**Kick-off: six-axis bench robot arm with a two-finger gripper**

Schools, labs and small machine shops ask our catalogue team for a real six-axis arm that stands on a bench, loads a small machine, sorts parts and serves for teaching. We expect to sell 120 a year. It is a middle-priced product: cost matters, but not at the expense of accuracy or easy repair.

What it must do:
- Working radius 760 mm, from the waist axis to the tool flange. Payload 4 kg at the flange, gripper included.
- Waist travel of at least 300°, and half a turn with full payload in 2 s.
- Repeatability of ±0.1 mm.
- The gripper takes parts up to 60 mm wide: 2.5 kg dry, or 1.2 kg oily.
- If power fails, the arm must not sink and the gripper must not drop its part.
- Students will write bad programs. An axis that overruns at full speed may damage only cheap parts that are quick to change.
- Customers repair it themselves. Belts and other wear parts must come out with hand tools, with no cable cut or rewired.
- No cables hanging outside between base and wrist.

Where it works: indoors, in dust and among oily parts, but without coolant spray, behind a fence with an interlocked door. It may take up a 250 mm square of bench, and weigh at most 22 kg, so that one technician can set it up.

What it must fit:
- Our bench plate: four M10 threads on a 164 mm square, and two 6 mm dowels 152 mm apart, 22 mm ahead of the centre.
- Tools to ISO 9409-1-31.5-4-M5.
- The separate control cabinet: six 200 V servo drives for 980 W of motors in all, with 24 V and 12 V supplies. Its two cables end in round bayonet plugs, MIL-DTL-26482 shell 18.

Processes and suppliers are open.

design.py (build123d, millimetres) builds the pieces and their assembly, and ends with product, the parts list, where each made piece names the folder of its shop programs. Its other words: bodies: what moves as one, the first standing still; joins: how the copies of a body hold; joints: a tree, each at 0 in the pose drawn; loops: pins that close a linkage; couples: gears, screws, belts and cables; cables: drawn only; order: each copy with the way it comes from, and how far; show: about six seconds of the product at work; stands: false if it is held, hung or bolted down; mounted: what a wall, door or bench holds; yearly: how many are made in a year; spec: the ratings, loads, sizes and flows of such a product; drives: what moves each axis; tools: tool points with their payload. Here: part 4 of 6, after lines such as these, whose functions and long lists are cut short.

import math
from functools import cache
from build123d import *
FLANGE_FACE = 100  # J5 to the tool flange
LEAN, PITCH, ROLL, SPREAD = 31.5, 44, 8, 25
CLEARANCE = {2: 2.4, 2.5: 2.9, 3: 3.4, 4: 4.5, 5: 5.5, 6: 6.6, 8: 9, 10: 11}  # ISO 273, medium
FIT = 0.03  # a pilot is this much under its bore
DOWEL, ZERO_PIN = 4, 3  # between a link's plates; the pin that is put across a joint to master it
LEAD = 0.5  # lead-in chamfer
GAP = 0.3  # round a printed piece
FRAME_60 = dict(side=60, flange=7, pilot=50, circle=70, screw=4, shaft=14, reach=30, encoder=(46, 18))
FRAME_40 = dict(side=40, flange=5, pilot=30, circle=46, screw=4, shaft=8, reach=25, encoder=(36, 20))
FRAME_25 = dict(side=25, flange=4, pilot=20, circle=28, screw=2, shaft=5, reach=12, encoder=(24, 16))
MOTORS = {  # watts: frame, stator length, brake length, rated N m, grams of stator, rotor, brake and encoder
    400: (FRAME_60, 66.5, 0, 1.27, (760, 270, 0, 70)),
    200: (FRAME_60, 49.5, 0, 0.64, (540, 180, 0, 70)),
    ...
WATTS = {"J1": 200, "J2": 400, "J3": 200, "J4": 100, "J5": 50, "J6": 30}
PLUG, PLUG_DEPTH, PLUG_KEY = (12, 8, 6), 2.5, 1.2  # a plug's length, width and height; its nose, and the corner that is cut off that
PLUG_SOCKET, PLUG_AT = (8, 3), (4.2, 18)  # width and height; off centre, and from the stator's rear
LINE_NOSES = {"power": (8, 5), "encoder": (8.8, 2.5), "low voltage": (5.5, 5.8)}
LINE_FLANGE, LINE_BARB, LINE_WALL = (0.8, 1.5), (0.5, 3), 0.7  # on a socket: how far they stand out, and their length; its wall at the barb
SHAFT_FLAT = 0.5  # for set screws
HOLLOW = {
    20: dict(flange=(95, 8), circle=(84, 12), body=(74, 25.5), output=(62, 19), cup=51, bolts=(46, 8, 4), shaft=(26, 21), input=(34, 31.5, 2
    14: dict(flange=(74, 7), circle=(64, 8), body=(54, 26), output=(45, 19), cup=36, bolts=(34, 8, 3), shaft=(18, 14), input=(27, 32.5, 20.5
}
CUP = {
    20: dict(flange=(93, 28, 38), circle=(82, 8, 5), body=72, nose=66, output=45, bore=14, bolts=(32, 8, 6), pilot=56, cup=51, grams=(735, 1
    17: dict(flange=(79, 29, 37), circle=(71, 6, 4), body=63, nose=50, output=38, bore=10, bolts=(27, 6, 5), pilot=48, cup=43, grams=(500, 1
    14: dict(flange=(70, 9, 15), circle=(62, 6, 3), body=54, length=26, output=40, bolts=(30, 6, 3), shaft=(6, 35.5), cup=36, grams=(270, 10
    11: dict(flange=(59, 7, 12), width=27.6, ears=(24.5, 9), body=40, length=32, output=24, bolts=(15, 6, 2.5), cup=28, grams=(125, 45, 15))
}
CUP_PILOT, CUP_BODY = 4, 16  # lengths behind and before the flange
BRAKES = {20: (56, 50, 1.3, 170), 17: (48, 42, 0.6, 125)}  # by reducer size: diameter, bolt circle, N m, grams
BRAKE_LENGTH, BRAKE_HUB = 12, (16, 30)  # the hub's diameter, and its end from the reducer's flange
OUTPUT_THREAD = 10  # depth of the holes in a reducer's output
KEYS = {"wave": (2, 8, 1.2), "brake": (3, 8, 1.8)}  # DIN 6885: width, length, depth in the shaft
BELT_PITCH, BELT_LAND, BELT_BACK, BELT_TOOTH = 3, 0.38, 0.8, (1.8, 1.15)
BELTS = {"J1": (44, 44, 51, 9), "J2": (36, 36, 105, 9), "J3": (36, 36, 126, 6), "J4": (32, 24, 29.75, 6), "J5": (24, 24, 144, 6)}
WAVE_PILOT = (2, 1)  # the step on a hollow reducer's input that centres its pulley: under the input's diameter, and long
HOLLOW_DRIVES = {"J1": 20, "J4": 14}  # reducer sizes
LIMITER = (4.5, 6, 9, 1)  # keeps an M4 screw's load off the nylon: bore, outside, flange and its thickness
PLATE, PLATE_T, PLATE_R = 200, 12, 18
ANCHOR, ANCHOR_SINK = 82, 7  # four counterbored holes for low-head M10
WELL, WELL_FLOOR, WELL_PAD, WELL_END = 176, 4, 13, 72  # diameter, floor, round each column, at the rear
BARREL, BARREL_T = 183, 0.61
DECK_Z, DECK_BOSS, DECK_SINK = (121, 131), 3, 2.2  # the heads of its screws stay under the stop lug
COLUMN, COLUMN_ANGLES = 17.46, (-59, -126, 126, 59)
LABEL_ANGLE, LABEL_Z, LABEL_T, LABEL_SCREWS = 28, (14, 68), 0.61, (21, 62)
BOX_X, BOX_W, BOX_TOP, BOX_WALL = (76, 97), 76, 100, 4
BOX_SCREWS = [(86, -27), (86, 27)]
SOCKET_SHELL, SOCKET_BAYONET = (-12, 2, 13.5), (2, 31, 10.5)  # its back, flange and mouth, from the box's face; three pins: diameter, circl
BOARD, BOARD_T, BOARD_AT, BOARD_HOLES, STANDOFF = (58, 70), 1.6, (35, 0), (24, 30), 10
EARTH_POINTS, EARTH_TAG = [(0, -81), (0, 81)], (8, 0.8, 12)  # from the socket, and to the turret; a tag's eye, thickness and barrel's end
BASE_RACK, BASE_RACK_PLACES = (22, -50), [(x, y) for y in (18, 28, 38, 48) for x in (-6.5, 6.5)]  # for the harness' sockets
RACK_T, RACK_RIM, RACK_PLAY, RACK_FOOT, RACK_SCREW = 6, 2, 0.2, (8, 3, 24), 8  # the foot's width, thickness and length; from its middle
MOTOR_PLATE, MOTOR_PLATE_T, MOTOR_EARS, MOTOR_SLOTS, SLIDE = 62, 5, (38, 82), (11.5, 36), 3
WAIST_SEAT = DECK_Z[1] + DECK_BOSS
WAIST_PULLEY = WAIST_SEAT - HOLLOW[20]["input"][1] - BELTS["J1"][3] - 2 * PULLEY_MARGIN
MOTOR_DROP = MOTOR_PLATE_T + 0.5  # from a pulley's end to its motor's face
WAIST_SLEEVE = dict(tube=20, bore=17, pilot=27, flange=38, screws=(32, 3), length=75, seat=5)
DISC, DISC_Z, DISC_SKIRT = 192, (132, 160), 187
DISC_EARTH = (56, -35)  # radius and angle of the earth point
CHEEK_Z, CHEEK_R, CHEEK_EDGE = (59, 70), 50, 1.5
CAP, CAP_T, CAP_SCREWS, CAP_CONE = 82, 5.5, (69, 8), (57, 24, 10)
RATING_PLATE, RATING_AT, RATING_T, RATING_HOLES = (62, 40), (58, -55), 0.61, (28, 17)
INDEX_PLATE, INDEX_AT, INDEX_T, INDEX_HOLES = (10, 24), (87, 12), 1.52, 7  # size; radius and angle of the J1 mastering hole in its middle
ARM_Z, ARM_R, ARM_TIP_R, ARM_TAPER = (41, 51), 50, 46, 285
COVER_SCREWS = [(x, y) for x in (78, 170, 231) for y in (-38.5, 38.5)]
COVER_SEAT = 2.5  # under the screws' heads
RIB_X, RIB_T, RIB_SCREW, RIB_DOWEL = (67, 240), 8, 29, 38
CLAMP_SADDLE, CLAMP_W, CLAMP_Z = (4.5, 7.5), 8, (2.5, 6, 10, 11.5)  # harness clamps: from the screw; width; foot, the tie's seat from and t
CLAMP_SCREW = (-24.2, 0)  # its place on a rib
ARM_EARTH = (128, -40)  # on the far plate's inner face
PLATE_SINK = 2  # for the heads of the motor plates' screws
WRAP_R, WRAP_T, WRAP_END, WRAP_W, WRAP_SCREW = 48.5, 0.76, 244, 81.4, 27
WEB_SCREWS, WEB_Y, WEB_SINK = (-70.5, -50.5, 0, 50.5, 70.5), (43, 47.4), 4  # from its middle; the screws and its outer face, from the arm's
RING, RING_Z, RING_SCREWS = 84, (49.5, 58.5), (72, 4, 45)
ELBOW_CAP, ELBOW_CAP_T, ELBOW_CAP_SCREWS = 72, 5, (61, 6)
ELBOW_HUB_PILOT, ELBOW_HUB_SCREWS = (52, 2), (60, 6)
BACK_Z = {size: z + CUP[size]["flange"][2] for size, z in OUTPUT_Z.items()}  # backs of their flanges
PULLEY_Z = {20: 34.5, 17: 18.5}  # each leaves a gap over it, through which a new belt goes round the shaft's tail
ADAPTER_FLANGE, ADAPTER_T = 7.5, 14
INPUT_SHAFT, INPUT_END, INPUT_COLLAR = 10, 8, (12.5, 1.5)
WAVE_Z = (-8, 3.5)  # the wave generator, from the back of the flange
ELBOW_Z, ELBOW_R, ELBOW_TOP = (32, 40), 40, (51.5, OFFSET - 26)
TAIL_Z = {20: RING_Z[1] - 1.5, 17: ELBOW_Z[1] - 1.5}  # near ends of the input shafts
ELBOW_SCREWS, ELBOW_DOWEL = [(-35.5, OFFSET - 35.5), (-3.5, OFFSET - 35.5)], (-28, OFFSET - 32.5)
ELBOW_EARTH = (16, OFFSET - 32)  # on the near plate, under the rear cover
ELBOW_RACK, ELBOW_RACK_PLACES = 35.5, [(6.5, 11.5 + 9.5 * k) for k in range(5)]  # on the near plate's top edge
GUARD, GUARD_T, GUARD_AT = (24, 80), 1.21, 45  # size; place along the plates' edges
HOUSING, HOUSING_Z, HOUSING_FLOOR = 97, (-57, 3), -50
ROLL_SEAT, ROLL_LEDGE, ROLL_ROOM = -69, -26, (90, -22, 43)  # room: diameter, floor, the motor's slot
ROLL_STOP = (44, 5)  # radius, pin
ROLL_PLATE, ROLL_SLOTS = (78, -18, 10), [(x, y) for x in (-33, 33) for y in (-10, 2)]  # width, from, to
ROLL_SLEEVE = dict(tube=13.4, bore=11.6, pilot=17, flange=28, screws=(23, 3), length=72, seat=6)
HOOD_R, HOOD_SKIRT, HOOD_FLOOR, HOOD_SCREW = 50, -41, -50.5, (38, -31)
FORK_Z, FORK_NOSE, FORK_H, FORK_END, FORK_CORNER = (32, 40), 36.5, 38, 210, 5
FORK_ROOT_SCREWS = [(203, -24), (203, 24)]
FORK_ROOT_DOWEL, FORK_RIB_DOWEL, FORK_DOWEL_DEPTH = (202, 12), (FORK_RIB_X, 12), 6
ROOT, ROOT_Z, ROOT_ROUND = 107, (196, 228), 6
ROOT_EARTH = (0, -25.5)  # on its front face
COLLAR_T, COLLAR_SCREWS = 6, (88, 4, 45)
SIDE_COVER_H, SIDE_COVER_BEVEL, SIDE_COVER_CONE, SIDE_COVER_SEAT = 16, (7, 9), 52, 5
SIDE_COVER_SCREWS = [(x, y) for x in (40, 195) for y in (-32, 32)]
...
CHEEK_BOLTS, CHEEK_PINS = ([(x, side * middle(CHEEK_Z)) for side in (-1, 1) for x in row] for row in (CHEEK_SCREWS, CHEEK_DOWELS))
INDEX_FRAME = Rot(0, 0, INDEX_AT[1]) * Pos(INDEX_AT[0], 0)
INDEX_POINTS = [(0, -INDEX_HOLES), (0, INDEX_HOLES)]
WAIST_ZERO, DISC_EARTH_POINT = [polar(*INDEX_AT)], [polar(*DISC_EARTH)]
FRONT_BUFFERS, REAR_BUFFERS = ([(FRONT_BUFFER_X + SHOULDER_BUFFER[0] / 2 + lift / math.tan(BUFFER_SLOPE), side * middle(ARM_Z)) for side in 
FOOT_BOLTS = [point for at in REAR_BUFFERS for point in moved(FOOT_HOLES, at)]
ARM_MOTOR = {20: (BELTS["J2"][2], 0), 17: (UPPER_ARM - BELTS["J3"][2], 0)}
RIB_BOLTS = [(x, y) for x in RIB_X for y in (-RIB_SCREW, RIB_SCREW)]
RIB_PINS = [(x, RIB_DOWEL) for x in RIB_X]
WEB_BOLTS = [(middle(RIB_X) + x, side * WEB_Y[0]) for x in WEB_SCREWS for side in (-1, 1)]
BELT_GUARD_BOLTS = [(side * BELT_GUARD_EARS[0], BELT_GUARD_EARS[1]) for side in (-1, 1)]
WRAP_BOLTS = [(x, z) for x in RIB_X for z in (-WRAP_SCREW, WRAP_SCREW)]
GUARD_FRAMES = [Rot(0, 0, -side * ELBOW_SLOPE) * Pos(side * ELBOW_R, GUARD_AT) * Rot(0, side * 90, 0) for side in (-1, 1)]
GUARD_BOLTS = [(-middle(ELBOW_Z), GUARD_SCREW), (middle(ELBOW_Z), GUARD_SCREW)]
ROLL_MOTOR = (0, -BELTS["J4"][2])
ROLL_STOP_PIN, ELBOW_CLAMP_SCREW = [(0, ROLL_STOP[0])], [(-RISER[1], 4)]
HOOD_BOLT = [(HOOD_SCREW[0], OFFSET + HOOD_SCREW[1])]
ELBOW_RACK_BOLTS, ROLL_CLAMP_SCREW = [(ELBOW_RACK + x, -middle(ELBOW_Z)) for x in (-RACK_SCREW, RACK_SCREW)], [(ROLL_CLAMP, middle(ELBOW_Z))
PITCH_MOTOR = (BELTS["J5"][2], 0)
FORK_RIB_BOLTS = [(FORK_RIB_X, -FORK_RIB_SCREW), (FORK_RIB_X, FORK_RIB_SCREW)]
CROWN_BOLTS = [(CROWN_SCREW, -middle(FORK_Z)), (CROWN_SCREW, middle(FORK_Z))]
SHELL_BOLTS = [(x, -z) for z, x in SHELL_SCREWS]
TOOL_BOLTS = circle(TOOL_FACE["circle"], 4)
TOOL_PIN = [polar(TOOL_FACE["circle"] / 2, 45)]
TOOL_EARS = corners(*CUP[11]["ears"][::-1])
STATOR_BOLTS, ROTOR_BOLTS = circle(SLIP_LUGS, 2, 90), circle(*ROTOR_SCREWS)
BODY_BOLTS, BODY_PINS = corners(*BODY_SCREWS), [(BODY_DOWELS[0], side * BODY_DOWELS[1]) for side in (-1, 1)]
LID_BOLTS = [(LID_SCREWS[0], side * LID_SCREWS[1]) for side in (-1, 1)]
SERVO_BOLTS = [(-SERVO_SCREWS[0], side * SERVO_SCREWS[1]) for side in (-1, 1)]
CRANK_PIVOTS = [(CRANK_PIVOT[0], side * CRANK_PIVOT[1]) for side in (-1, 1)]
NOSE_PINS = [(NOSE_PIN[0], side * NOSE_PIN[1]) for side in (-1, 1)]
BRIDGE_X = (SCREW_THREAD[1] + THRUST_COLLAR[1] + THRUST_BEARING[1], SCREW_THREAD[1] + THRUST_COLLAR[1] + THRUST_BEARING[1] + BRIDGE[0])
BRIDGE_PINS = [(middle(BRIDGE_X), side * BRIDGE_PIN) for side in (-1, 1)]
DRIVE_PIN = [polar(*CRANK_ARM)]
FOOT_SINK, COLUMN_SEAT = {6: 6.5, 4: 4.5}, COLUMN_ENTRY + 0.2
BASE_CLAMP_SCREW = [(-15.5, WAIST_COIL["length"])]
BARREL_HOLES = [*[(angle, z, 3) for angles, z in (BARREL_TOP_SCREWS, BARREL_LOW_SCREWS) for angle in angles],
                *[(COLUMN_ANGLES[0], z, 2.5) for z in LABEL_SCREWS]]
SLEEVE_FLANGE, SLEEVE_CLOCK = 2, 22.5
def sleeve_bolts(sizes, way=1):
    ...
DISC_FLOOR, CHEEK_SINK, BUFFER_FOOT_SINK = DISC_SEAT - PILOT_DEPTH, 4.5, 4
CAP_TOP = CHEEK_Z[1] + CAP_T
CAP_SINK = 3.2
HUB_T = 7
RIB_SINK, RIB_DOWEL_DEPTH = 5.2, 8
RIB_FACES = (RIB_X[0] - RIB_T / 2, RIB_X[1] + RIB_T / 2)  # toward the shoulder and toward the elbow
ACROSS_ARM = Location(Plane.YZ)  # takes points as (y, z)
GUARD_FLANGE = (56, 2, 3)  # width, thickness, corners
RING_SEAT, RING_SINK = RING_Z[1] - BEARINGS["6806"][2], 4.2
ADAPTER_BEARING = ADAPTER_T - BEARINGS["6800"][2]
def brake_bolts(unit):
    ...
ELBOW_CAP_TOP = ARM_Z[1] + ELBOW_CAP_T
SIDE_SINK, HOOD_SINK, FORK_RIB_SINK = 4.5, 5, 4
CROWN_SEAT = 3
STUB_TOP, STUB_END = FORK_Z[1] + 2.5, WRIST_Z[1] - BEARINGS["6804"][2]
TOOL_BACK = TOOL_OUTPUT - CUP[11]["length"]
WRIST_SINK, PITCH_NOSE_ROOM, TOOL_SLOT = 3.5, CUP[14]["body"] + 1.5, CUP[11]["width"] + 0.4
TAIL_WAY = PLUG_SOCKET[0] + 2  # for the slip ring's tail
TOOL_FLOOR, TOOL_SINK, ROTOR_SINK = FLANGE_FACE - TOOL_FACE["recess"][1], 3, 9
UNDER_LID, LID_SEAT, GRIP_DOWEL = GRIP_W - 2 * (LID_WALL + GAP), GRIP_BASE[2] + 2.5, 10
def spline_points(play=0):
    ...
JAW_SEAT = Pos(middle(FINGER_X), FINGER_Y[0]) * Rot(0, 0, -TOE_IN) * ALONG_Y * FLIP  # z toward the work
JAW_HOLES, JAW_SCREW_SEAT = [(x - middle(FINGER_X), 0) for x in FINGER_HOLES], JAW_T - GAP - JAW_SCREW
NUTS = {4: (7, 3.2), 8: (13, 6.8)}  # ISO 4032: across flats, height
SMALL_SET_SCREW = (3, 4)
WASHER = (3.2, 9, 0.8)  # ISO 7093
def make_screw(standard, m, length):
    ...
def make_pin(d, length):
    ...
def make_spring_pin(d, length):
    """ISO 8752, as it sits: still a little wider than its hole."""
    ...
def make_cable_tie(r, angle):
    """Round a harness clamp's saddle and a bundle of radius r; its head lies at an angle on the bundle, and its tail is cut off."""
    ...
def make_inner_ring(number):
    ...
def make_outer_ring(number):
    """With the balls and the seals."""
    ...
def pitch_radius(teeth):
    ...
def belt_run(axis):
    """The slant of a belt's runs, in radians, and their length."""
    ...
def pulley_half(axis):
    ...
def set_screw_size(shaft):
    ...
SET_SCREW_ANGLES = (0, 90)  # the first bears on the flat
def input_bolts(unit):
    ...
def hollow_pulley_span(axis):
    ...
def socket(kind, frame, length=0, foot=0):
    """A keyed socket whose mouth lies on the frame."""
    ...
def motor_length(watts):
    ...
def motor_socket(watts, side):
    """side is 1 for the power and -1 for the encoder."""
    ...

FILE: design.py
@cache
def make_encoder(watts):
    frame, front = MOTORS[watts][0], -motor_length(watts)
    d, length = frame["encoder"]
    with BuildPart() as encoder:
        turn([(0, front - length), (d, front - length, 2), (d, front), (frame["shaft"] + 0.08, front), (frame["shaft"] + 0.08, front - 7), (0, front - 7)])
        block((d / 2 - 3, frame["side"] / 2 + PLUG_SOCKET[1]), [y - PLUG_AT[0] for y in about(PLUG_SOCKET[0] - 2)], (front - 4, front))
        socket("encoder", motor_socket(watts, -1), PLUG_AT[1] - PLUG[0] / 2)
    return encoder.part


def brake_socket(unit):
    return Pos(BRAKES[unit][0] / 2 + PLUG_SOCKET[1], 0, ADAPTER_T + BRAKE_LENGTH / 2) * ALONG_X * Rot(0, 0, 90)


BRAKE_SPAN = (ADAPTER_T, ADAPTER_T + BRAKE_LENGTH)
BRAKE_DISC = (BRAKE_SPAN[1] - 4, BRAKE_SPAN[1] - 2)


def make_brake(unit):
    """Spring-applied; z = 0 lies on the reducer's flange."""
    with BuildPart() as brake:
        rod(CENTRE, BRAKES[unit][0], BRAKE_SPAN)
        drill(CENTRE, BRAKE_HUB[0] + 2, BRAKE_SPAN)
        drill(CENTRE, BRAKES[unit][1] - 7, BRAKE_DISC)
        drill(brake_bolts(unit), CLEARANCE[3], BRAKE_SPAN)
        socket("low voltage", brake_socket(unit), foot=2)
    return brake.part


BRAKE_SET_SCREW = middle((BRAKE_SPAN[1], BRAKE_HUB[1]))


def make_brake_hub(unit):
    """The key carries the torque; the set screw only keeps the hub in its place."""
    span = (ADAPTER_T + INPUT_COLLAR[1], BRAKE_HUB[1])
    with BuildPart() as hub:
        rod(CENTRE, BRAKE_HUB[0], span)
        rod(CENTRE, BRAKES[unit][1] - 8, (BRAKE_DISC[0] + 0.1, BRAKE_DISC[1] - 0.1))
        drill(CENTRE, INPUT_SHAFT, span)
        pocket((0, INPUT_SHAFT / 2 + 1.4), about(KEYS["brake"][0]), span)
        drill(CENTRE, 3, (0, BRAKE_HUB[0]), radial(SET_SCREW_ANGLES[1], BRAKE_SET_SCREW))
    return hub.part


# ================================================================ Strain wave reducers: housing with circular spline and crossed rollers, flexspline with output, wave generator

PLAY, CUP_WALL = 0.08, 1.5


def make_hollow_housing(unit):
    u = HOLLOW[unit]
    (flange, top), (body, low), (output, face) = u["flange"], u["body"], u["output"]
    with BuildPart() as housing:
        turn([(u["input"][0] + PLAY, -low), (body - FIT, -low, LEAD), (body - FIT, 0), (flange, 0, LEAD), (flange, top, LEAD), (body, top), (body, face - 2, LEAD),
              (output + PLAY, face - 2),
              (output + PLAY, top - 2), (u["cup"] + PLAY, top - 2), (u["cup"] + PLAY, 5 - low), (u["input"][0] + PLAY, 5 - low)])
        drill(flange_bolts(u), CLEARANCE[3], (0, top))
    return housing.part


def make_hollow_output(unit):
    u = HOLLOW[unit]
    (output, face), cup, low, floor, bore = u["output"], u["cup"], 6 - u["body"][1], u["flange"][1] - 2 + PLAY, u["shaft"][0] + PLAY
    with BuildPart() as flexspline:
        turn([(cup - CUP_WALL, low), (cup, low), (cup, floor), (output - FIT, floor), (output - FIT, face, LEAD), (bore, face), (bore, floor - 2),
              (cup - CUP_WALL, floor - 2)])
        drill(output_bolts(u), u["bolts"][2], (face - OUTPUT_THREAD, face))
    return flexspline.part


def make_hollow_wave(unit):
    u = HOLLOW[unit]
    (shaft, bore), (end, length, _), cam, low, top = u["shaft"], u["input"], u["cup"] - CUP_WALL - PLAY, 6 - u["body"][1], u["output"][1] - 2
    pilot, step = end - WAVE_PILOT[0], WAVE_PILOT[1] + GAP - length
    with BuildPart() as wave:
        turn([(bore, -length, 0.3), (pilot, -length, 0.3), (pilot, step), (end, step), (end, low), (cam, low), (cam, low + 7), (shaft, low + 7), (shaft, top), (bore, top)])
        drill(input_bolts(unit), 3, (-length, OUTPUT_THREAD - length))
    return wave.part


def cup_output_section(u, bore, end):
    return [(bore, 0), (u["output"] - FIT, 0, 0.3), (u["output"] - FIT, OUTPUT_THREAD + 1), (u["cup"], OUTPUT_THREAD + 1), (u["cup"], end),
            (u["cup"] - CUP_WALL, end), (u["cup"] - CUP_WALL, OUTPUT_THREAD + 2), (bore, OUTPUT_THREAD + 2)]


def cup_room(u, end):
    """The inside of a housing, from its back to its nose."""
    return [(u["cup"] + PLAY, end), (u["cup"] + PLAY, OUTPUT_THREAD + 1 - PLAY), (u["output"] + PLAY, OUTPUT_THREAD + 1 - PLAY)]


def make_cup_housing(unit):
    u = CUP[unit]
    flange, front, back = u["flange"]
    with BuildPart() as housing:
        turn([(u["output"] + PLAY, 0.5), (u["nose"], 0.5, LEAD), (u["nose"], front - CUP_BODY), (u["body"] - FIT, front - CUP_BODY, LEAD), (u["body"] - FIT, front),
              (flange, front, LEAD),
              (flange, back, LEAD), (u["pilot"] - FIT, back), (u["pilot"] - FIT, back + CUP_PILOT, 0.3), *cup_room(u, back + CUP_PILOT)])
        drill(flange_bolts(u), CLEARANCE[u["circle"][2]], (front, back))
    return housing.part


CUP_END = {20: CUP[20]["flange"][2], 17: CUP[17]["flange"][2], 14: CUP[14]["length"] - 4, 11: CUP[11]["length"] - 12}


def make_cup_output(unit):
    u = CUP[unit]
    with BuildPart() as flexspline:
        turn(cup_output_section(u, u.get("bore", 0), CUP_END[unit]))
        drill(output_bolts(u), u["bolts"][2], (0, OUTPUT_THREAD))
    return flexspline.part


def make_cup_wave(unit):
    """z = 0 lies on the reducer's flange."""
    with BuildPart() as wave:
        rod(CENTRE, CUP[unit]["cup"] - CUP_WALL - PLAY, (WAVE_Z[0] + 1, 0))
        rod(CENTRE, 2 * INPUT_END, WAVE_Z)
        drill(CENTRE, INPUT_END, WAVE_Z)
        pocket((0, INPUT_END / 2 + 1), about(KEYS["wave"][0]), WAVE_Z)
    return wave.part


def make_pitch_housing():
    u = CUP[14]
    (flange, front, back), shaft = u["flange"], u["shaft"][0] + PLAY
    with BuildPart() as housing:
        turn([(u["output"] + PLAY, 2), (u["body"], 2, LEAD), (u["body"], front), (flange, front, LEAD), (flange, back, LEAD), (u["body"] - FIT, back),
              (u["body"] - FIT, u["length"], LEAD),
              (shaft, u["length"]), (shaft, CUP_END[14] + PLAY), (u["cup"] + PLAY, CUP_END[14] + PLAY), (u["cup"] + PLAY, OUTPUT_THREAD + 1 + PLAY),
              (u["output"] + PLAY, OUTPUT_THREAD + 1 + PLAY)])
        drill(flange_bolts(u), CLEARANCE[3], (front, back))
    return housing.part

def make_pitch_wave():
    u = CUP[14]
    shaft, end = u["shaft"]
    with BuildPart() as wave:
        rod(CENTRE, u["cup"] - CUP_WALL - PLAY, (CUP_END[14] - 6, CUP_END[14]))
        rod(CENTRE, shaft, (CUP_END[14], end))
        pocket((shaft / 2 - SHAFT_FLAT, shaft), about(shaft), (u["length"] + 1, end))
    return wave.part


TOOL_SET_SCREW = CUP_END[11] + 4


def make_tool_housing():
    u = CUP[11]
    (length, front, back), body, end = u["flange"], u["body"] - FIT, u["length"]
    with BuildPart() as housing:
        block(about(u["width"]), about(length), (front, back), 1)
        rod(CENTRE, body, (front, end))
        rod(CENTRE, SLIP_RING[0] - FIT, (front - SLIP_RING[2] + 0.5, front))
        turn([(0, 0), (0, end), (FRAME_25["pilot"], end), (FRAME_25["pilot"], CUP_END[11] + 1), *cup_room(u, CUP_END[11] + 1), (u["output"] + PLAY, 0)], Mode.SUBTRACT)
        drill(TOOL_EARS, CLEARANCE[3], (front, back))
        drill(STATOR_BOLTS, 2, (front, back))
        pocket(about(TAIL_WAY), (-length, GAP - SLIP_TAIL[0]), (front, back))
        drill(motor_bolts(FRAME_25), FRAME_25["screw"], (end - 6, end))
        drill(CENTRE, 4, (0, body), radial(0, TOOL_SET_SCREW))  # for the key
    return housing.part


def make_tool_wave():
    span = (CUP_END[11] - 5, TOOL_SET_SCREW + 3)
    with BuildPart() as wave:
        rod(CENTRE, CUP[11]["cup"] - CUP_WALL - PLAY, (span[0], CUP_END[11]))
        rod(CENTRE, 13, span)
        drill(CENTRE, FRAME_25["shaft"], span)
        drill(CENTRE, 3, (0, 7), radial(0, TOOL_SET_SCREW))
    return wave.part


SLIP_RING_X = TOOL_OUTPUT - CUP[11]["flange"][1]
SLIP_PLUG = Pos(0, -SLIP_TAIL[1], SLIP_SOCKET - SLIP_RING_X) * ALONG_Y * FLIP * Rot(0, 0, 90)


def make_slip_ring_stator():
    """Its tail reaches back past the reducer's flange, to a socket under the wrist's back shell."""
    (bore, outside, thickness), lug = SLIP_RING, (0, SLIP_LUG[1])
    with BuildPart() as stator:
        rod(CENTRE, outside, (0, thickness))
        with BuildSketch():
            SlotCenterToCenter(SLIP_LUGS, SLIP_LUG[0], rotation=90)
        extrude(amount=SLIP_LUG[1])
        block(about(PLUG_SOCKET[0]), (-SLIP_TAIL[1], 0), lug)
        block(about(PLUG_SOCKET[0]), far(SLIP_TAIL), (SLIP_SOCKET - SLIP_RING_X, 0))
        socket("low voltage", SLIP_PLUG)
        drill(CENTRE, bore, (0, thickness))
        drill(STATOR_BOLTS, CLEARANCE[2], lug)
    return stator.part


ROTOR_HOLES = (2 * SLIP_RING[2], 2 * SLIP_RING[2] - ROTOR_THREAD)


def make_slip_ring_rotor():
    bore, outside, thickness = SLIP_RING
    with BuildPart() as rotor:
        rod(CENTRE, outside, (thickness + PLAY, 2 * thickness))
        drill(CENTRE, bore, (thickness, 2 * thickness))
        drill(ROTOR_BOLTS, 2, ROTOR_HOLES)
    return rotor.part


SERVO_PLUG = Pos(SERVO_SOCKET[0], SERVO_W / 2 + PLUG_SOCKET[1], SERVO_SOCKET[1]) * ALONG_Y
SERVO_THREAD, SERVO_SHAFT = 5, SERVO_X[1] - 6


def make_servo_case():
    """Lies across the tool, its output in line with the lead screw."""
    front = SERVO_X[1]
    with BuildPart() as case:
        block(far(SERVO_Z), about(SERVO_W), SERVO_X, 1, ALONG_X)
        rod(CENTRE, SERVO_BOSS[0], (front, front + SERVO_BOSS[1]), ALONG_X)
        drill(CENTRE, SERVO_NECK + PLAY, (SERVO_SHAFT - PLAY, SPLINE_X[0]), ALONG_X)
        drill(SERVO_BOLTS, 2.5, (front - SERVO_THREAD, front), ALONG_X)
        socket("low voltage", SERVO_PLUG)
    return case.part


def make_servo_output():
    with BuildPart() as shaft:
        rod(CENTRE, SERVO_NECK, (SERVO_SHAFT, SPLINE_X[0]))
        with BuildSketch(Plane.XY.offset(SPLINE_X[0])):
            Polygon(*spline_points(-0.06), align=None)
        extrude(amount=size(SPLINE_X))
    return shaft.part


# ================================================================ Where the drives and the fasteners lie

def lifted(frame, z):
    return frame * Pos(0, 0, z)


def turned(frame, angle):
    return frame * Rot(0, 0, angle)


def heads(points, z, frame=FLOOR, way=1):
    """Places at z whose own z points along the frame's, or against it if way is -1."""
    return [frame * Pos(x, y, z) * (FLOOR if way > 0 else FLIP) for x, y in points]


def sides(points, z, frame):
    """Places on the far side, then on the near one."""
    return heads(points, -z, frame, -1) + heads(points, z, frame)


def both(frame):
    return frame * FLIP, frame


def drive_pin(spread):
    return moved([polar(CRANK_ARM[0], CRANK_ARM[1] + spread)], CRANK_PIVOT)[0]


def nut_x(spread):
    """Where the nut stands when the gripper's links are so far out."""
    x, y = drive_pin(spread)
    return x + math.sqrt(TOGGLE ** 2 - (NUT_EAR[0] - y) ** 2)


# A belt's frame lies in its middle, on the reducer's axis: x points to the motor, z the way of the motor's shaft.
BELT_FRAME = {
    "J1": lifted(Rot(0, 0, 180), WAIST_PULLEY + pulley_half("J1")),
    "J2": lifted(ARM_FRAME, PULLEY_Z[20] + pulley_half("J2")),
    "J3": lifted(turned(ARM_TIP, 180), PULLEY_Z[17] + pulley_half("J3")),
    "J4": lifted(turned(ROLL_FRAME, -90) * FLIP, -ROLL_SEAT - HOLLOW[14]["input"][1] - pulley_half("J4")),
    "J5": lifted(FORE_FRAME * FLIP, PITCH_OUTPUT + CUP[14]["shaft"][1] - pulley_half("J5")),
}
RATIO = {"J1": -100, "J2": 120, "J3": 101, "J4": -80, "J5": -100, "J6": -50}  # J2 and J3 carry their circular splines round
MOTOR_FRAME = {  # x points to the sockets
    "J1": turned(Pos(*WAIST_MOTOR, WAIST_PULLEY - MOTOR_DROP), -90),
    "J2": turned(ARM_FRAME * Pos(*ARM_MOTOR[20], PULLEY_Z[20] - MOTOR_DROP), -90),
    "J3": turned(ARM_FRAME * Pos(*ARM_MOTOR[17], PULLEY_Z[17] - MOTOR_DROP), -90),
    "J4": turned(ROLL_FRAME * Pos(*ROLL_MOTOR, ROLL_LEDGE + MOTOR_PLATE_T), 180) * FLIP,
    "J5": turned(FORE_FRAME * Pos(*PITCH_MOTOR, -FORK_Z[0]) * FLIP, -90),
    "J6": turned(lifted(WRIST_FRAME * ALONG_X, TOOL_BACK), -90),
}
# The pulleys stand so that their grooves take the belt's teeth.
INPUT_WHEEL = {axis: turned(frame, 90 - math.degrees(belt_run(axis)[0]) + 180 / BELTS[axis][0]) for axis, frame in BELT_FRAME.items()}
MOTOR_WHEEL = {axis: turned(frame * Pos(BELTS[axis][2], 0), 90 + math.degrees((belt_run(axis)[1] - BELT_PITCH / 2) / pitch_radius(BELTS[axis][1]) - belt_run(axis)[0]))
               for axis, frame in BELT_FRAME.items()}
ROTOR_FRAME = {axis: Location(MOTOR_FRAME[axis].position, wheel.orientation) for axis, wheel in MOTOR_WHEEL.items()}
ROTOR_FRAME["J6"] = turned(MOTOR_FRAME["J6"], -90)  # its flat lies under the set screw

WAIST_UNIT, ROLL_UNIT = lifted(FLOOR, WAIST_SEAT), lifted(ROLL_FRAME, ROLL_SEAT) * FLIP
PITCH_UNIT, TOOL_UNIT = lifted(FORE_FRAME * FLIP, PITCH_OUTPUT), lifted(WRIST_FRAME * ALONG_X, TOOL_OUTPUT) * Rot(0, 180, 0)
FLANGE_BACK = {20: lifted(ARM_FRAME, BACK_Z[20]), 17: lifted(ELBOW_FRAME, BACK_Z[17])}
SHAFT_FRAME = {unit: Location(FLANGE_BACK[unit].position, INPUT_WHEEL[axis].orientation) for unit, axis in ((20, "J2"), (17, "J3"))}
BRAKE_FRAME = {unit: turned(frame, 120) for unit, frame in FLANGE_BACK.items()}
PLATE_FRAME = {axis: turned(MOTOR_FRAME[axis], 90) for axis in ("J1", "J2", "J3")}
SPACER_LENGTH = {"J1": DECK_Z[0] - WAIST_PULLEY + MOTOR_DROP - MOTOR_PLATE_T, "J2": ARM_Z[0] - PULLEY_Z[20] + MOTOR_DROP - MOTOR_PLATE_T, "J3": ARM_Z[0] - PULLEY_Z[17]
                 + MOTOR_DROP - MOTOR_PLATE_T}
PLUG_FRAME = {axis: [frame * motor_socket(WATTS[axis], side) for side in (1, -1)] for axis, frame in MOTOR_FRAME.items()}
BRAKE_PLUG = {unit: frame * brake_socket(unit) for unit, frame in BRAKE_FRAME.items()}
SOCKET_FRAMES = heads(SOCKET_POINTS, BOX_X[1], ALONG_X)
BOARD_FRAME = Pos(*BOARD_AT, WELL_FLOOR + STANDOFF)
RIB_FRAMES = [ARM_FRAME * Pos(x, 0) * ACROSS_ARM for x in RIB_X]
WEB_FRAMES = [side * Pos(middle(RIB_X), -WEB_Y[1]) * ALONG_Y for side in both(ARM_FRAME)]
STOP_NUT = Pos(*WAIST_STOP_SCREW[0], DISC_Z[1])
SHOULDER_BUFFER_FRAMES = [Pos(x, y + size(ARM_Z) / 2, DISC_Z[1] + lift) * SIDE for points, lift in ((FRONT_BUFFERS, 0), (REAR_BUFFERS, BUFFER_FOOT)) for x, y in points]
REAR_BUFFER_FRAMES, FRONT_BUFFER_FRAMES = ([turned(side * Pos(RIB_FACES[1], middle(ELBOW_BUFFER), z), -90) for z in (-ELBOW_Z[1], ELBOW_Z[0])] for side in both(ARM_FRAME))
CROWN_FRAMES = [lifted(side * ALONG_Y, FORK_H) for side in both(FORE_FRAME)]
STATOR_FRAME = lifted(WRIST_FRAME * ALONG_X, SLIP_RING_X)
SLEEVE_FRAME = lifted(ROOT_FRAME, ROOT_Z[0]) * FLIP
JAWS = both(GRIP_FRAME)
CRANK_FRAMES = [turned(jaw * Pos(*CRANK_PIVOT), SPREAD) for jaw in JAWS]
TOGGLE_FRAMES = [turned(jaw * Pos(nut_x(SPREAD), NUT_EAR[0]), 180 + math.degrees(math.asin((NUT_EAR[0] - drive_pin(SPREAD)[1]) / TOGGLE))) for jaw in JAWS]
NUT_FRAME, BRIDGE_FRAME = GRIP_FRAME * Pos(nut_x(SPREAD), 0), lifted(TOOL_FRAME, middle(BRIDGE_X))
LINK_TIP = moved([polar(LINK, SPREAD)], LINK_PIVOT)[0]
FINGER_FRAMES = [jaw * Pos(*LINK_TIP) for jaw in JAWS]
BOLT_SEAT = PLATE_T - ANCHOR_SINK
PITCH_NUTS = [turned(place, 30) for place in heads(motor_bolts(FRAME_40), size(FORK_Z), MOTOR_FRAME["J5"])]

# Each link has an earth point, whose tags lie on a bare pad. The pads, and the faces on which a link's pieces are screwed together, are masked from anodising and paint.
EARTHS = [  # body, the pad, the ways in which the tags point
    ("base", Pos(*EARTH_POINTS[0], PLATE_T), (0,)),
    ("base", Pos(*EARTH_POINTS[1], PLATE_T), (-90,)),
    ("turret", Pos(*DISC_EARTH_POINT[0], DISC_Z[1]), (DISC_EARTH[1] + 205, DISC_EARTH[1] + 150)),
    ("upper arm", ARM_FRAME * Pos(*ARM_EARTH, -ARM_Z[0]), (180, 0)),
    ("elbow", ELBOW_FRAME * Pos(*ELBOW_EARTH, ELBOW_Z[1]), (110, 55)),
    ("forearm", ROOT_FRAME * Pos(*ROOT_EARTH, ROOT_Z[0]) * FLIP, (0, 180)),
    ("wrist", WRIST_FRAME * Pos(WRIST_EARTH[0], -WRIST_H, WRIST_EARTH[1]) * ALONG_Y * FLIP, (180,)),
]
TAGS = [(body, turned(lifted(pad, k * EARTH_TAG[1]), way)) for body, pad, ways in EARTHS for k, way in enumerate(ways)]
EARTH_SCREWS = {"base": "Earth screw", "turret": "Turret earth screw", "upper arm": "Arm earth screw", "elbow": "Elbow earth screw", "forearm": "Forearm earth screw",
                "wrist": "Wrist earth screw"}

# The harness parts in the base and in the elbow, so that the J1 and J4 belts pass over its ends, and the turret or the forearm comes off. Its plugs are numbered.
RACKS = {  # body, place, where its sockets lie, the leads that part in them
    "Base": ("base", Pos(*BASE_RACK, WELL_FLOOR) * Rot(0, 0, -90) * SIDE, BASE_RACK_PLACES, ["J2 brake", "J3 brake", "tool", "J2", "J3", "J4", "J5", "J6"]),
    "Elbow": ("elbow", ELBOW_FRAME * Pos(ELBOW_RACK, ELBOW_TOP[1], middle(ELBOW_Z)) * ALONG_X, ELBOW_RACK_PLACES, ["J5", "J6", "J5 encoder", "J6 encoder", "tool"]),
}
PARTINGS = {(name, lead): frame * Pos(*place, RACK_T / 2 + LINE_FLANGE[1]) for name, (_, frame, places, leads) in RACKS.items() for place, lead in zip(places, leads)}
LINES = {kind: [key for key in PARTINGS if ("power" if key[1] in WATTS else "encoder" if "encoder" in key[1] else "low voltage") == kind] for kind in LINE_NOSES}

# The bundle is tied on each side of J1 to J5. A clamp's z runs along it, and its x points to it.
THICK_BUNDLE, ELBOW_BUNDLE, FORE_BUNDLE, WRIST_BUNDLE = 8, 6.25, 4.85, 3.9  # radii
HOLDS = {  # body, the place of its screw, the spacer under it, the screw's length, the bundle's radius, the angle of the tie's head
    "Base": ("base", Pos(*BASE_CLAMP_SCREW[0], WELL_FLOOR), 39, 45, THICK_BUNDLE, 90),
    "Turret": ("turret", turned(Pos(*sleeve_bolts(WAIST_SLEEVE)[0], DISC_Z[1] + SLEEVE_FLANGE), SLEEVE_CLOCK + 180), 0, 10, THICK_BUNDLE, -90),
    "Shoulder": ("upper arm", turned(RIB_FRAMES[0] * Pos(*CLAMP_SCREW, -RIB_T / 2), 146) * FLIP, 0, 10, THICK_BUNDLE, 70),
    "Arm": ("upper arm", turned(RIB_FRAMES[1] * Pos(*CLAMP_SCREW, -RIB_T / 2), 180) * FLIP, 20, 30, ELBOW_BUNDLE, 90),
    "Elbow": ("elbow", turned(ROLL_FRAME * ALONG_Y * Pos(*ELBOW_CLAMP_SCREW[0], HOUSING_FLOOR), -90) * FLIP, 0, 8, ELBOW_BUNDLE, -90),
    "Roll": ("elbow", turned(ELBOW_FRAME * ALONG_Y * Pos(*ROLL_CLAMP_SCREW[0], ELBOW_TOP[1]), -42), 25, 35, FORE_BUNDLE, -90),
    "Forearm": ("forearm", turned(SLEEVE_FRAME * Pos(*sleeve_bolts(ROLL_SLEEVE)[0], SLEEVE_FLANGE), SLEEVE_CLOCK + 180), 0, 10, FORE_BUNDLE, 90),
}
CLAMP_FRAMES = {name: lifted(hold[1], hold[2]) for name, hold in HOLDS.items()}
SADDLE_FRAME = WRIST_FRAME * Pos(SADDLE_AT[0] + SADDLE_SCREW, SADDLE_AT[1], WRIST_EAR[1] - SADDLE_FOOT[0]) * Rot(0, -90, 0)
TIES = {name: (hold[0], CLAMP_FRAMES[name], *hold[4:]) for name, hold in HOLDS.items()} | {"Wrist": ("wrist", SADDLE_FRAME, WRIST_BUNDLE, 0)}

SOCKET_CAP, LOW_CAP, BUTTON, SUNK, GRUB, PAN = "ISO4762", "DIN7984", "ISO7380", "ISO10642", "ISO4026", "ISO7045"


def set_screws(body, frame, shaft, thread=None, angles=SET_SCREW_ANGLES):
    m, length = thread or set_screw_size(shaft)
    return GRUB, m, length, body, [lifted(frame * radial(angle), shaft / 2 - SHAFT_FLAT * (angle == 0) + length) for angle in angles]


def motor_screws(axis, body, length):
    frame = MOTORS[WATTS[axis]][0]
    return SOCKET_CAP, frame["screw"], length, body, heads(motor_bolts(frame), -frame["flange"], MOTOR_FRAME[axis], -1)


def pulley_screws(axis, standard, length):
    return standard, 3, length, f"{axis} input", heads(input_bolts(HOLLOW_DRIVES[axis]), hollow_pulley_span(axis)[0], INPUT_WHEEL[axis], -1)


SCREWS = {  # standard, thread, length, body, places; those in metal are set with medium thread-locker
    "Anchor bolt": (LOW_CAP, 10, BOLT_SEAT, "base", heads(ANCHORS, BOLT_SEAT)),  # the thread that lies in the bench isn't drawn
    "Board screw": (BUTTON, 3, 6, "base", heads(corners(*BOARD_HOLES), BOARD_T, BOARD_FRAME)),
    "Column screw": (SOCKET_CAP, 6, 16, "base", heads(COLUMNS, FOOT_SINK[6], way=-1)),
    "Socket screw": (BUTTON, 3, 6, "base", heads(SOCKET_SCREWS, BOX_X[1] + SOCKET_SHELL[1], ALONG_X)),
    "Box screw": (SOCKET_CAP, 4, 16, "base", heads(BOX_SCREWS, FOOT_SINK[4], way=-1)),
    "Deck screw": (SOCKET_CAP, 6, 16, "base", heads(COLUMNS, DECK_Z[1] - DECK_SINK)),
    "Post screw": (SUNK, 5, 12, "base", heads(POST_BOLTS, POST_Z[0], POST_FRAME)),
    "Barrel screw": (BUTTON, 3, 6, "base", [lifted(radial(angle, z), BARREL / 2) for angle, z, m in BARREL_HOLES if m == 3]),
    "Label screw": (BUTTON, 2.5, 4, "base", [lifted(radial(COLUMN_ANGLES[0], z), BARREL / 2 + LABEL_T) for z in LABEL_SCREWS]),
    "J1 flange screw": (SOCKET_CAP, 3, 16, "base", heads(flange_bolts(HOLLOW[20]), HOLLOW[20]["flange"][1], WAIST_UNIT)),
    "J1 motor screw": motor_screws("J1", "base", 12),
    "J1 plate screw": (SOCKET_CAP, 4, 45, "base", heads(corners(*MOTOR_SLOTS), 0, PLATE_FRAME["J1"], -1)),
    "J1 motor set screw": set_screws("J1 rotor", MOTOR_WHEEL["J1"], FRAME_60["shaft"]),
    "J1 pulley screw": pulley_screws("J1", SOCKET_CAP, 20),
    "J1 output screw": (SOCKET_CAP, 4, 16, "turret", heads(output_bolts(HOLLOW[20]), DISC_Z[1])),
    "Waist sleeve screw": (SOCKET_CAP, 3, 8, "turret", heads(sleeve_bolts(WAIST_SLEEVE)[1:], DISC_Z[1] + SLEEVE_FLANGE)),
    "Stop screw": (SOCKET_CAP, 8, 20, "turret", [lifted(STOP_NUT, NUTS[8][1])]),
    "Buffer foot screw": (SOCKET_CAP, 4, 12, "turret", heads(FOOT_BOLTS, DISC_FLOOR + BUFFER_FOOT_SINK, way=-1)),
    "Cheek screw": (SOCKET_CAP, 6, 16, "turret", heads(CHEEK_BOLTS, DISC_FLOOR + CHEEK_SINK, way=-1)),
    "Index screw": (SOCKET_CAP, 3, 6, "turret", heads(INDEX_POINTS, DISC_Z[1] + INDEX_T, INDEX_FRAME)),
    "Hatch screw": (BUTTON, 3, 6, "turret", heads(HATCH_BOLTS, DISC_Z[1] + HATCH_LID[2], HATCH_FRAME)),
    "Rating screw": (PAN, 2, 4, "turret", heads(corners(*RATING_HOLES, RATING_AT), CHEEK_Z[1] + RATING_T, SHOULDER_FRAME)),
    "Shoulder cap screw": (SOCKET_CAP, 3, 10, "turret", heads(circle(*CAP_SCREWS), CAP_TOP - CAP_SINK, SHOULDER_FRAME)),
    "Shoulder hub screw": (SOCKET_CAP, 4, 12, "turret", heads(circle(*CAP_SCREWS), 4 - CHEEK_Z[1] - HUB_T, SHOULDER_FRAME, -1)),
    "J2 output screw": (SOCKET_CAP, 6, 20, "turret", heads(output_bolts(CUP[20]), 6 - CHEEK_Z[1] - HUB_T, SHOULDER_FRAME, -1)),
    "J2 flange screw": (SOCKET_CAP, 5, 35, "upper arm", heads(flange_bolts(CUP[20]), ADAPTER_FLANGE, FLANGE_BACK[20])),
    "J2 brake screw": (SOCKET_CAP, 3, 16, "upper arm", heads(brake_bolts(20), BRAKE_SPAN[1], FLANGE_BACK[20])),
    "J2 wave screw": (SOCKET_CAP, 3, 8, "J2 input", heads(CENTRE, WAVE_Z[0] - WASHER[2], SHAFT_FRAME[20], -1)),
    "J2 hub set screw": set_screws("J2 input", lifted(SHAFT_FRAME[20], BRAKE_SET_SCREW), INPUT_SHAFT, SMALL_SET_SCREW, SET_SCREW_ANGLES[1:]),
    "J2 input set screw": set_screws("J2 input", INPUT_WHEEL["J2"], INPUT_SHAFT),
    "J2 motor set screw": set_screws("J2 rotor", MOTOR_WHEEL["J2"], FRAME_60["shaft"]),
    "J2 motor screw": motor_screws("J2", "upper arm", 12),
    "J2 plate screw": (SOCKET_CAP, 4, 20, "upper arm", heads(corners(*MOTOR_SLOTS, ARM_MOTOR[20]), ARM_Z[1] - PLATE_SINK, ARM_FRAME)),
    "J3 motor set screw": set_screws("J3 rotor", MOTOR_WHEEL["J3"], FRAME_60["shaft"]),
    "J3 motor screw": motor_screws("J3", "upper arm", 12),
    "J3 plate screw": (SOCKET_CAP, 4, 35, "upper arm", heads(corners(*MOTOR_SLOTS, ARM_MOTOR[17]), ARM_Z[1] - PLATE_SINK, ARM_FRAME)),
    "Arm rib screw": (SOCKET_CAP, 5, 16, "upper arm", sides(RIB_BOLTS, ARM_Z[1] - RIB_SINK, ARM_FRAME)),
    "Web screw": (SOCKET_CAP, 3, 12, "upper arm", sides(WEB_BOLTS, ARM_Z[1] - WEB_SINK, ARM_FRAME)),
    "Belt guard screw": (BUTTON, 3, 8, "upper arm", [place for x, way in zip(RIB_FACES, (-1, 1))
                                                     for place in heads(BELT_GUARD_BOLTS, x + way * GUARD_FLANGE[1], ARM_FRAME * ACROSS_ARM, way)]),
    "Wrap screw": (BUTTON, 3, 8, "upper arm", sides(WRAP_BOLTS, WRAP_R, ARM_FRAME * ALONG_Y)),
    "Arm cover screw": (BUTTON, 3, 10, "upper arm", sides(COVER_SCREWS, ARM_Z[1] + COVER_SEAT, ARM_FRAME)),
    "Bearing ring screw": (SOCKET_CAP, 4, 12, "upper arm", heads(circle(*RING_SCREWS), RING_Z[1] - RING_SINK, ARM_FRAME)),
    "Elbow cap screw": (SOCKET_CAP, 3, 10, "upper arm", heads(circle(*ELBOW_CAP_SCREWS), ELBOW_CAP_TOP - CAP_SINK, ARM_TIP)),
    "Elbow hub screw": (SOCKET_CAP, 4, 12, "upper arm", heads(circle(*ELBOW_HUB_SCREWS), 4 - ARM_Z[1] - HUB_T, ARM_TIP, -1)),
    "J3 output screw": (SOCKET_CAP, 5, 12, "upper arm", heads(output_bolts(CUP[17]), 5 - ARM_Z[1] - HUB_T, ARM_TIP, -1)),
    "J3 flange screw": (SOCKET_CAP, 4, 35, "elbow", heads(flange_bolts(CUP[17]), ADAPTER_FLANGE, FLANGE_BACK[17])),
    "J3 brake screw": (BUTTON, 3, 16, "elbow", heads(brake_bolts(17), BRAKE_SPAN[1], FLANGE_BACK[17])),
    "J3 wave screw": (SOCKET_CAP, 3, 8, "J3 input", heads(CENTRE, WAVE_Z[0] - WASHER[2], SHAFT_FRAME[17], -1)),
    "J3 hub set screw": set_screws("J3 input", lifted(SHAFT_FRAME[17], BRAKE_SET_SCREW), INPUT_SHAFT, SMALL_SET_SCREW, SET_SCREW_ANGLES[1:]),
    "J3 input set screw": set_screws("J3 input", INPUT_WHEEL["J3"], INPUT_SHAFT),
    "Elbow screw": (SOCKET_CAP, 5, 12, "elbow", sides(ELBOW_SCREWS, ELBOW_Z[1] - SIDE_SINK, ELBOW_FRAME)),
    "Guard screw": (BUTTON, 3, 6, "elbow", [place for frame in GUARD_FRAMES for place in heads(GUARD_BOLTS, GUARD_T, ELBOW_FRAME * frame)]),
    "Rear cover screw": (BUTTON, 3, 12, "elbow", sides(HOOD_BOLT, HOOD_R - HOOD_SINK, ELBOW_FRAME)),
    "J4 flange screw": (SOCKET_CAP, 3, 12, "elbow", heads(flange_bolts(HOLLOW[14]), HOLLOW[14]["flange"][1], ROLL_UNIT)),
    "J4 motor screw": motor_screws("J4", "elbow", 10),
    "J4 plate screw": (SOCKET_CAP, 4, 12, "elbow", heads(ROLL_SLOTS, ROLL_LEDGE + MOTOR_PLATE_T, ROLL_FRAME)),
    "J4 motor set screw": set_screws("J4 rotor", MOTOR_WHEEL["J4"], FRAME_40["shaft"]),
    "J4 pulley screw": pulley_screws("J4", BUTTON, 16),
    "J4 output screw": (SOCKET_CAP, 3, 16, "forearm", heads(output_bolts(HOLLOW[14]), 0, SLEEVE_FRAME)),
    "Roll sleeve screw": (SOCKET_CAP, 3, 8, "forearm", heads(sleeve_bolts(ROLL_SLEEVE)[1:], SLEEVE_FLANGE, SLEEVE_FRAME)),
    "Collar screw": (SUNK, 3, 12, "forearm", heads(circle(*COLLAR_SCREWS), ROOT_Z[1] + COLLAR_T, ROOT_FRAME)),
    "Fork screw": (SOCKET_CAP, 5, 12, "forearm", sides(FORK_ROOT_SCREWS, FORK_Z[1] - SIDE_SINK, FORE_FRAME)),
    "Fork rib screw": (SOCKET_CAP, 4, 12, "forearm", sides(FORK_RIB_BOLTS, FORK_Z[1] - FORK_RIB_SINK, FORE_FRAME)),
    "Side cover screw": (BUTTON, 3, 12, "forearm", sides(SIDE_COVER_SCREWS, FORK_Z[1] + SIDE_COVER_SEAT, FORE_FRAME)),
    "Crown screw": (SOCKET_CAP, 3, 8, "forearm", [place for frame in CROWN_FRAMES for place in heads(CROWN_BOLTS, CROWN_SEAT, frame)]),
    "Stub screw": (BUTTON, 3, 8, "forearm", heads(circle(*STUB["screws"]), STUB_TOP, FORE_FRAME)),
    "J5 flange screw": (SOCKET_CAP, 3, 12, "forearm", heads(flange_bolts(CUP[14]), CUP[14]["flange"][1], PITCH_UNIT, -1)),
    "J5 motor screw": motor_screws("J5", "forearm", 20),
    "J5 motor set screw": set_screws("J5 rotor", MOTOR_WHEEL["J5"], FRAME_40["shaft"]),
    "J5 input set screw": set_screws("J5 input", INPUT_WHEEL["J5"], CUP[14]["shaft"][0]),
    "J5 output screw": (SUNK, 3, 10, "wrist", heads(output_bolts(CUP[14]), WRIST_EAR[1], WRIST_FRAME)),

    "Wrist plate screw": (SOCKET_CAP, 3, 8, "wrist", heads(WRIST_SCREWS, WRIST_Z[1] - WRIST_SINK, WRIST_FRAME)),
    "Belly screw": (BUTTON, 3, 20, "wrist", heads(SHELL_BOLTS, SHELL_SEAT[1], WRIST_FRAME * ALONG_Y)),
    "Back screw": (BUTTON, 3, 10, "wrist", heads(SHELL_BOLTS, -SHELL_SEAT[-1], WRIST_FRAME * ALONG_Y, -1)),
    "Stator screw": (PAN, 2, 5, "wrist", heads(STATOR_BOLTS, SLIP_LUG[1], STATOR_FRAME)),
    "Rotor screw": (SOCKET_CAP, 2, 8, "tool", heads(ROTOR_BOLTS, FLANGE_FACE - ROTOR_SINK, TOOL_FRAME)),
    "J6 flange screw": (SOCKET_CAP, 3, 10, "wrist", heads(TOOL_EARS, CUP[11]["flange"][1], TOOL_UNIT, -1)),
    "J6 motor screw": motor_screws("J6", "wrist", 8),
    "J6 set screw": set_screws("J6 rotor", lifted(TOOL_UNIT, TOOL_SET_SCREW), FRAME_25["shaft"], angles=SET_SCREW_ANGLES[:1]),
    "J6 output screw": (SOCKET_CAP, 2.5, 10, "tool", heads(output_bolts(CUP[11]), TOOL_FLOOR - TOOL_SINK, TOOL_FRAME)),
    "Gripper screw": (SUNK, 5, 16, "tool", heads(TOOL_BOLTS, GRIP_BASE[0], TOOL_FRAME)),
    "Body screw": (SOCKET_CAP, 4, 16, "tool", heads(BODY_BOLTS, GRIP_BASE[1] + LIMITER[3], TOOL_FRAME)),
    "Servo screw": (BUTTON, 2.5, 8, "tool", heads(SERVO_BOLTS, GRIP_X[1], TOOL_FRAME)),
    "Lid screw": (BUTTON, 3, 8, "tool", heads(LID_BOLTS, LID_SEAT, GRIP_FRAME)),
    **{f"{side} jaw screw": (SOCKET_CAP, 3, JAW_SCREW, f"{side.lower()} finger", heads(JAW_HOLES[::2], JAW_SCREW_SEAT, frame * JAW_SEAT, -1))
       for side, frame in zip(("Far", "Near"), FINGER_FRAMES)},
    **{f"{name} clamp screw": (SOCKET_CAP, 3, hold[3], hold[0], [lifted(CLAMP_FRAMES[name], CLAMP_Z[0])]) for name, hold in HOLDS.items()},
    "Saddle screw": (BUTTON, 3, 8, "wrist", heads([SADDLE_AT], WRIST_EAR[1] + size(SADDLE_FOOT), WRIST_FRAME)),
    **{f"{name} rack screw": (BUTTON, 3, length, body, heads([(0, -RACK_SCREW), (0, RACK_SCREW)], RACK_FOOT[1], frame * ALONG_Y))
       for (name, (body, frame, _, _)), length in zip(RACKS.items(), (6, 8))},
    **{name: (SOCKET_CAP, 4, 8, body, [lifted(pad, len(ways) * EARTH_TAG[1]) for link, pad, ways in EARTHS if link == body]) for body, name in EARTH_SCREWS.items()},
}


def driven_in(points, z, frame):
    """Places of pins that go in from the far side, then from the near one."""
    return heads(points, -z, frame) + heads(points, z, frame, -1)


SPRING_PINS = ("Bracket pin",)  # ISO 8752, which grip in printed holes; the others are solid, ISO 2338
PINS = {  # diameter, length, the piece that each is pressed into, places
    "Cheek dowel": (5, 16, ["Turret disc-1"] * 4, heads(CHEEK_PINS, DISC_Z[1] + 8, way=-1)),
    "Arm dowel": (DOWEL, 2 * RIB_DOWEL_DEPTH, ["Arm rib-1", "Arm rib-2"] * 2, driven_in(RIB_PINS, ARM_Z[0] + RIB_DOWEL_DEPTH, ARM_FRAME)),
    "Elbow dowel": (3, 16, ["Roll housing-1"] * 2, driven_in([ELBOW_DOWEL], ELBOW_Z[1], ELBOW_FRAME)),
    "Roll stop pin": (ROLL_STOP[1], 10, ["Collar-1"], heads(ROLL_STOP_PIN, ROOT_Z[1], ROOT_FRAME)),
    "Fork dowel": (DOWEL, size(FORK_Z) + FORK_DOWEL_DEPTH, ["Fork rib-1", "Forearm root-1"] * 2, driven_in([FORK_RIB_DOWEL, FORK_ROOT_DOWEL], FORK_Z[1], FORE_FRAME)),
    "Wrist dowel": (*WRIST_DOWEL, ["Wrist body-1"] * 2, heads(WRIST_DOWELS, WRIST_Z[0] - WRIST_DOWEL[1] / 2, WRIST_FRAME)),
    "Wrist stop pin": (PITCH_STOP[1], 12, ["Wrist plate-1"], heads([(PITCH_STOP[0], 0)], WRIST_Z[0], WRIST_FRAME)),
    "Tool dowel": (TOOL_FACE["pin"], 10, ["Gripper adapter-1"], heads(TOOL_PIN, GRIP_BASE[0], TOOL_FRAME, -1)),
    "Body dowel": (PIN, GRIP_DOWEL, ["Gripper adapter-1"] * 2, heads(BODY_PINS, GRIP_BASE[0] - GRIP_DOWEL / 2, TOOL_FRAME)),
    "Bracket pin": (PIN, 30, ["Gripper body-1"] * 4, heads([(x, side * y) for x, y in BAND_PINS for side in (-1, 1)], GRIP_Z[1] - 30, GRIP_FRAME)),
    "Nut pin": (CRANK_PIN, CRANK_GAP, ["Toggle plate-1", "Toggle plate-3"], [lifted(frame, -CRANK_GAP / 2) for frame in TOGGLE_FRAMES]),
    "Drive pin": (CRANK_PIN, 14, ["Crank-1", "Crank-3"], [frame * Pos(*DRIVE_PIN[0], -7) for frame in CRANK_FRAMES]),
    "Bridge pin": (PIN, 22, ["Thrust bridge-1"] * 2, heads(BRIDGE_PINS, -11, GRIP_FRAME)),
    "Nose pin": (CRANK_PIN, 22, ["Gripper body-1"] * 2, heads(NOSE_PINS, -11, GRIP_FRAME)),
    "Crank pin": (CRANK_PIN, 22, ["Nose plate-1"] * 2, heads(CRANK_PIVOTS, -11, GRIP_FRAME)),
    "Finger pin": (PIN, FINGER_W, ["Crank-1", "Crank-3"], [frame * Pos(LINK, 0, -FINGER_W / 2) for frame in CRANK_FRAMES]),
    "Link pin": (PIN, 30, ["Outer link-1", "Outer link-1", "Outer link-2", "Outer link-2"], [jaw * Pos(*at, -15) for jaw in JAWS for at in (LINK_PIVOT, LINK_TIP)]),
}

BALL_BEARINGS = {  # number; the body of its inner ring and the seat it is pressed on, none if it floats; those of its outer ring; place
    "J2 input bearing": ("6800", ("J2 input", "Shoulder shaft"), ("upper arm", "Shoulder adapter"), lifted(FLANGE_BACK[20], ADAPTER_BEARING)),
    "J2 tail bearing": ("688", ("J2 input", None), ("turret", "Shoulder cap"), lifted(SHOULDER_FRAME, TAIL_Z[20]) * FLIP),
    "Shoulder bearing": ("6806", ("turret", None), ("upper arm", "Bearing ring"), lifted(ARM_FRAME, RING_SEAT)),
    "J3 input bearing": ("6800", ("J3 input", "Elbow shaft"), ("elbow", "Elbow adapter"), lifted(FLANGE_BACK[17], ADAPTER_BEARING)),
    "J3 tail bearing": ("688", ("J3 input", None), ("upper arm", "Elbow cap"), lifted(ARM_TIP, TAIL_Z[17]) * FLIP),
    "Elbow bearing": ("6806", ("upper arm", "Elbow cap"), ("elbow", None), lifted(ELBOW_FRAME, ELBOW_Z[1]) * FLIP),
    "Wrist bearing": ("6804", ("forearm", None), ("wrist", "Wrist plate"), lifted(WRIST_FRAME, STUB_END)),
}


def screws(name):
    standard, m, length, _, places = SCREWS[name]
    return [place * make_screw(standard, m, length) for place in places]


def pins(name):
    d, length, _, places = PINS[name]
    return [place * (make_spring_pin if name in SPRING_PINS else make_pin)(d, length) for place in places]


def tie(name):
    return TIES[name][1] * make_cable_tie(*TIES[name][2:])


def inner_ring(name):
    return BALL_BEARINGS[name][3] * make_inner_ring(BALL_BEARINGS[name][0])


def outer_ring(name):
    return BALL_BEARINGS[name][3] * make_outer_ring(BALL_BEARINGS[name][0])


# ================================================================ Harness

BEND = 3.3  # radius of a cable's bends, in diameters
POWER, LIGHT_POWER, SIGNAL, EARTH, PAIR, TRUNK = 4, 3.5, 3, 2.5, 2, 5  # cable diameters
SOCKET_BACK = BOX_X[1] + SOCKET_SHELL[0]
BOARD_TOP = WELL_FLOOR + STANDOFF + BOARD_T
FAN_X, FAN_Z = -6, 27  # where the harness runs across the base, and fans out
LOOP_Z, BRAKE_Z = 22, 8  # round the J2 drum; round the J3 brake, under the belt's guard
COVER_WAY = (172, -25, 47)  # up from the root; past the J5 encoder; under the side cover
WRIST_LOOP = (30, 17.5)  # round the J6 motor's tail: radius; z over the motor
COIL_STEP, COIL_LEG = 45, 30  # degrees between a coil's corners, and the longest leg between them


def run(body, frame, *points):
    return [(body, (frame * Pos(*point)).position) for point in points]


def held(name, *places):
    """Corners on the line along which a clamp holds the bundle."""
    body, frame, r, _ = TIES[name]
    return run(body, frame, *[(CLAMP_SADDLE[1] + r, 0, z) for z in places])
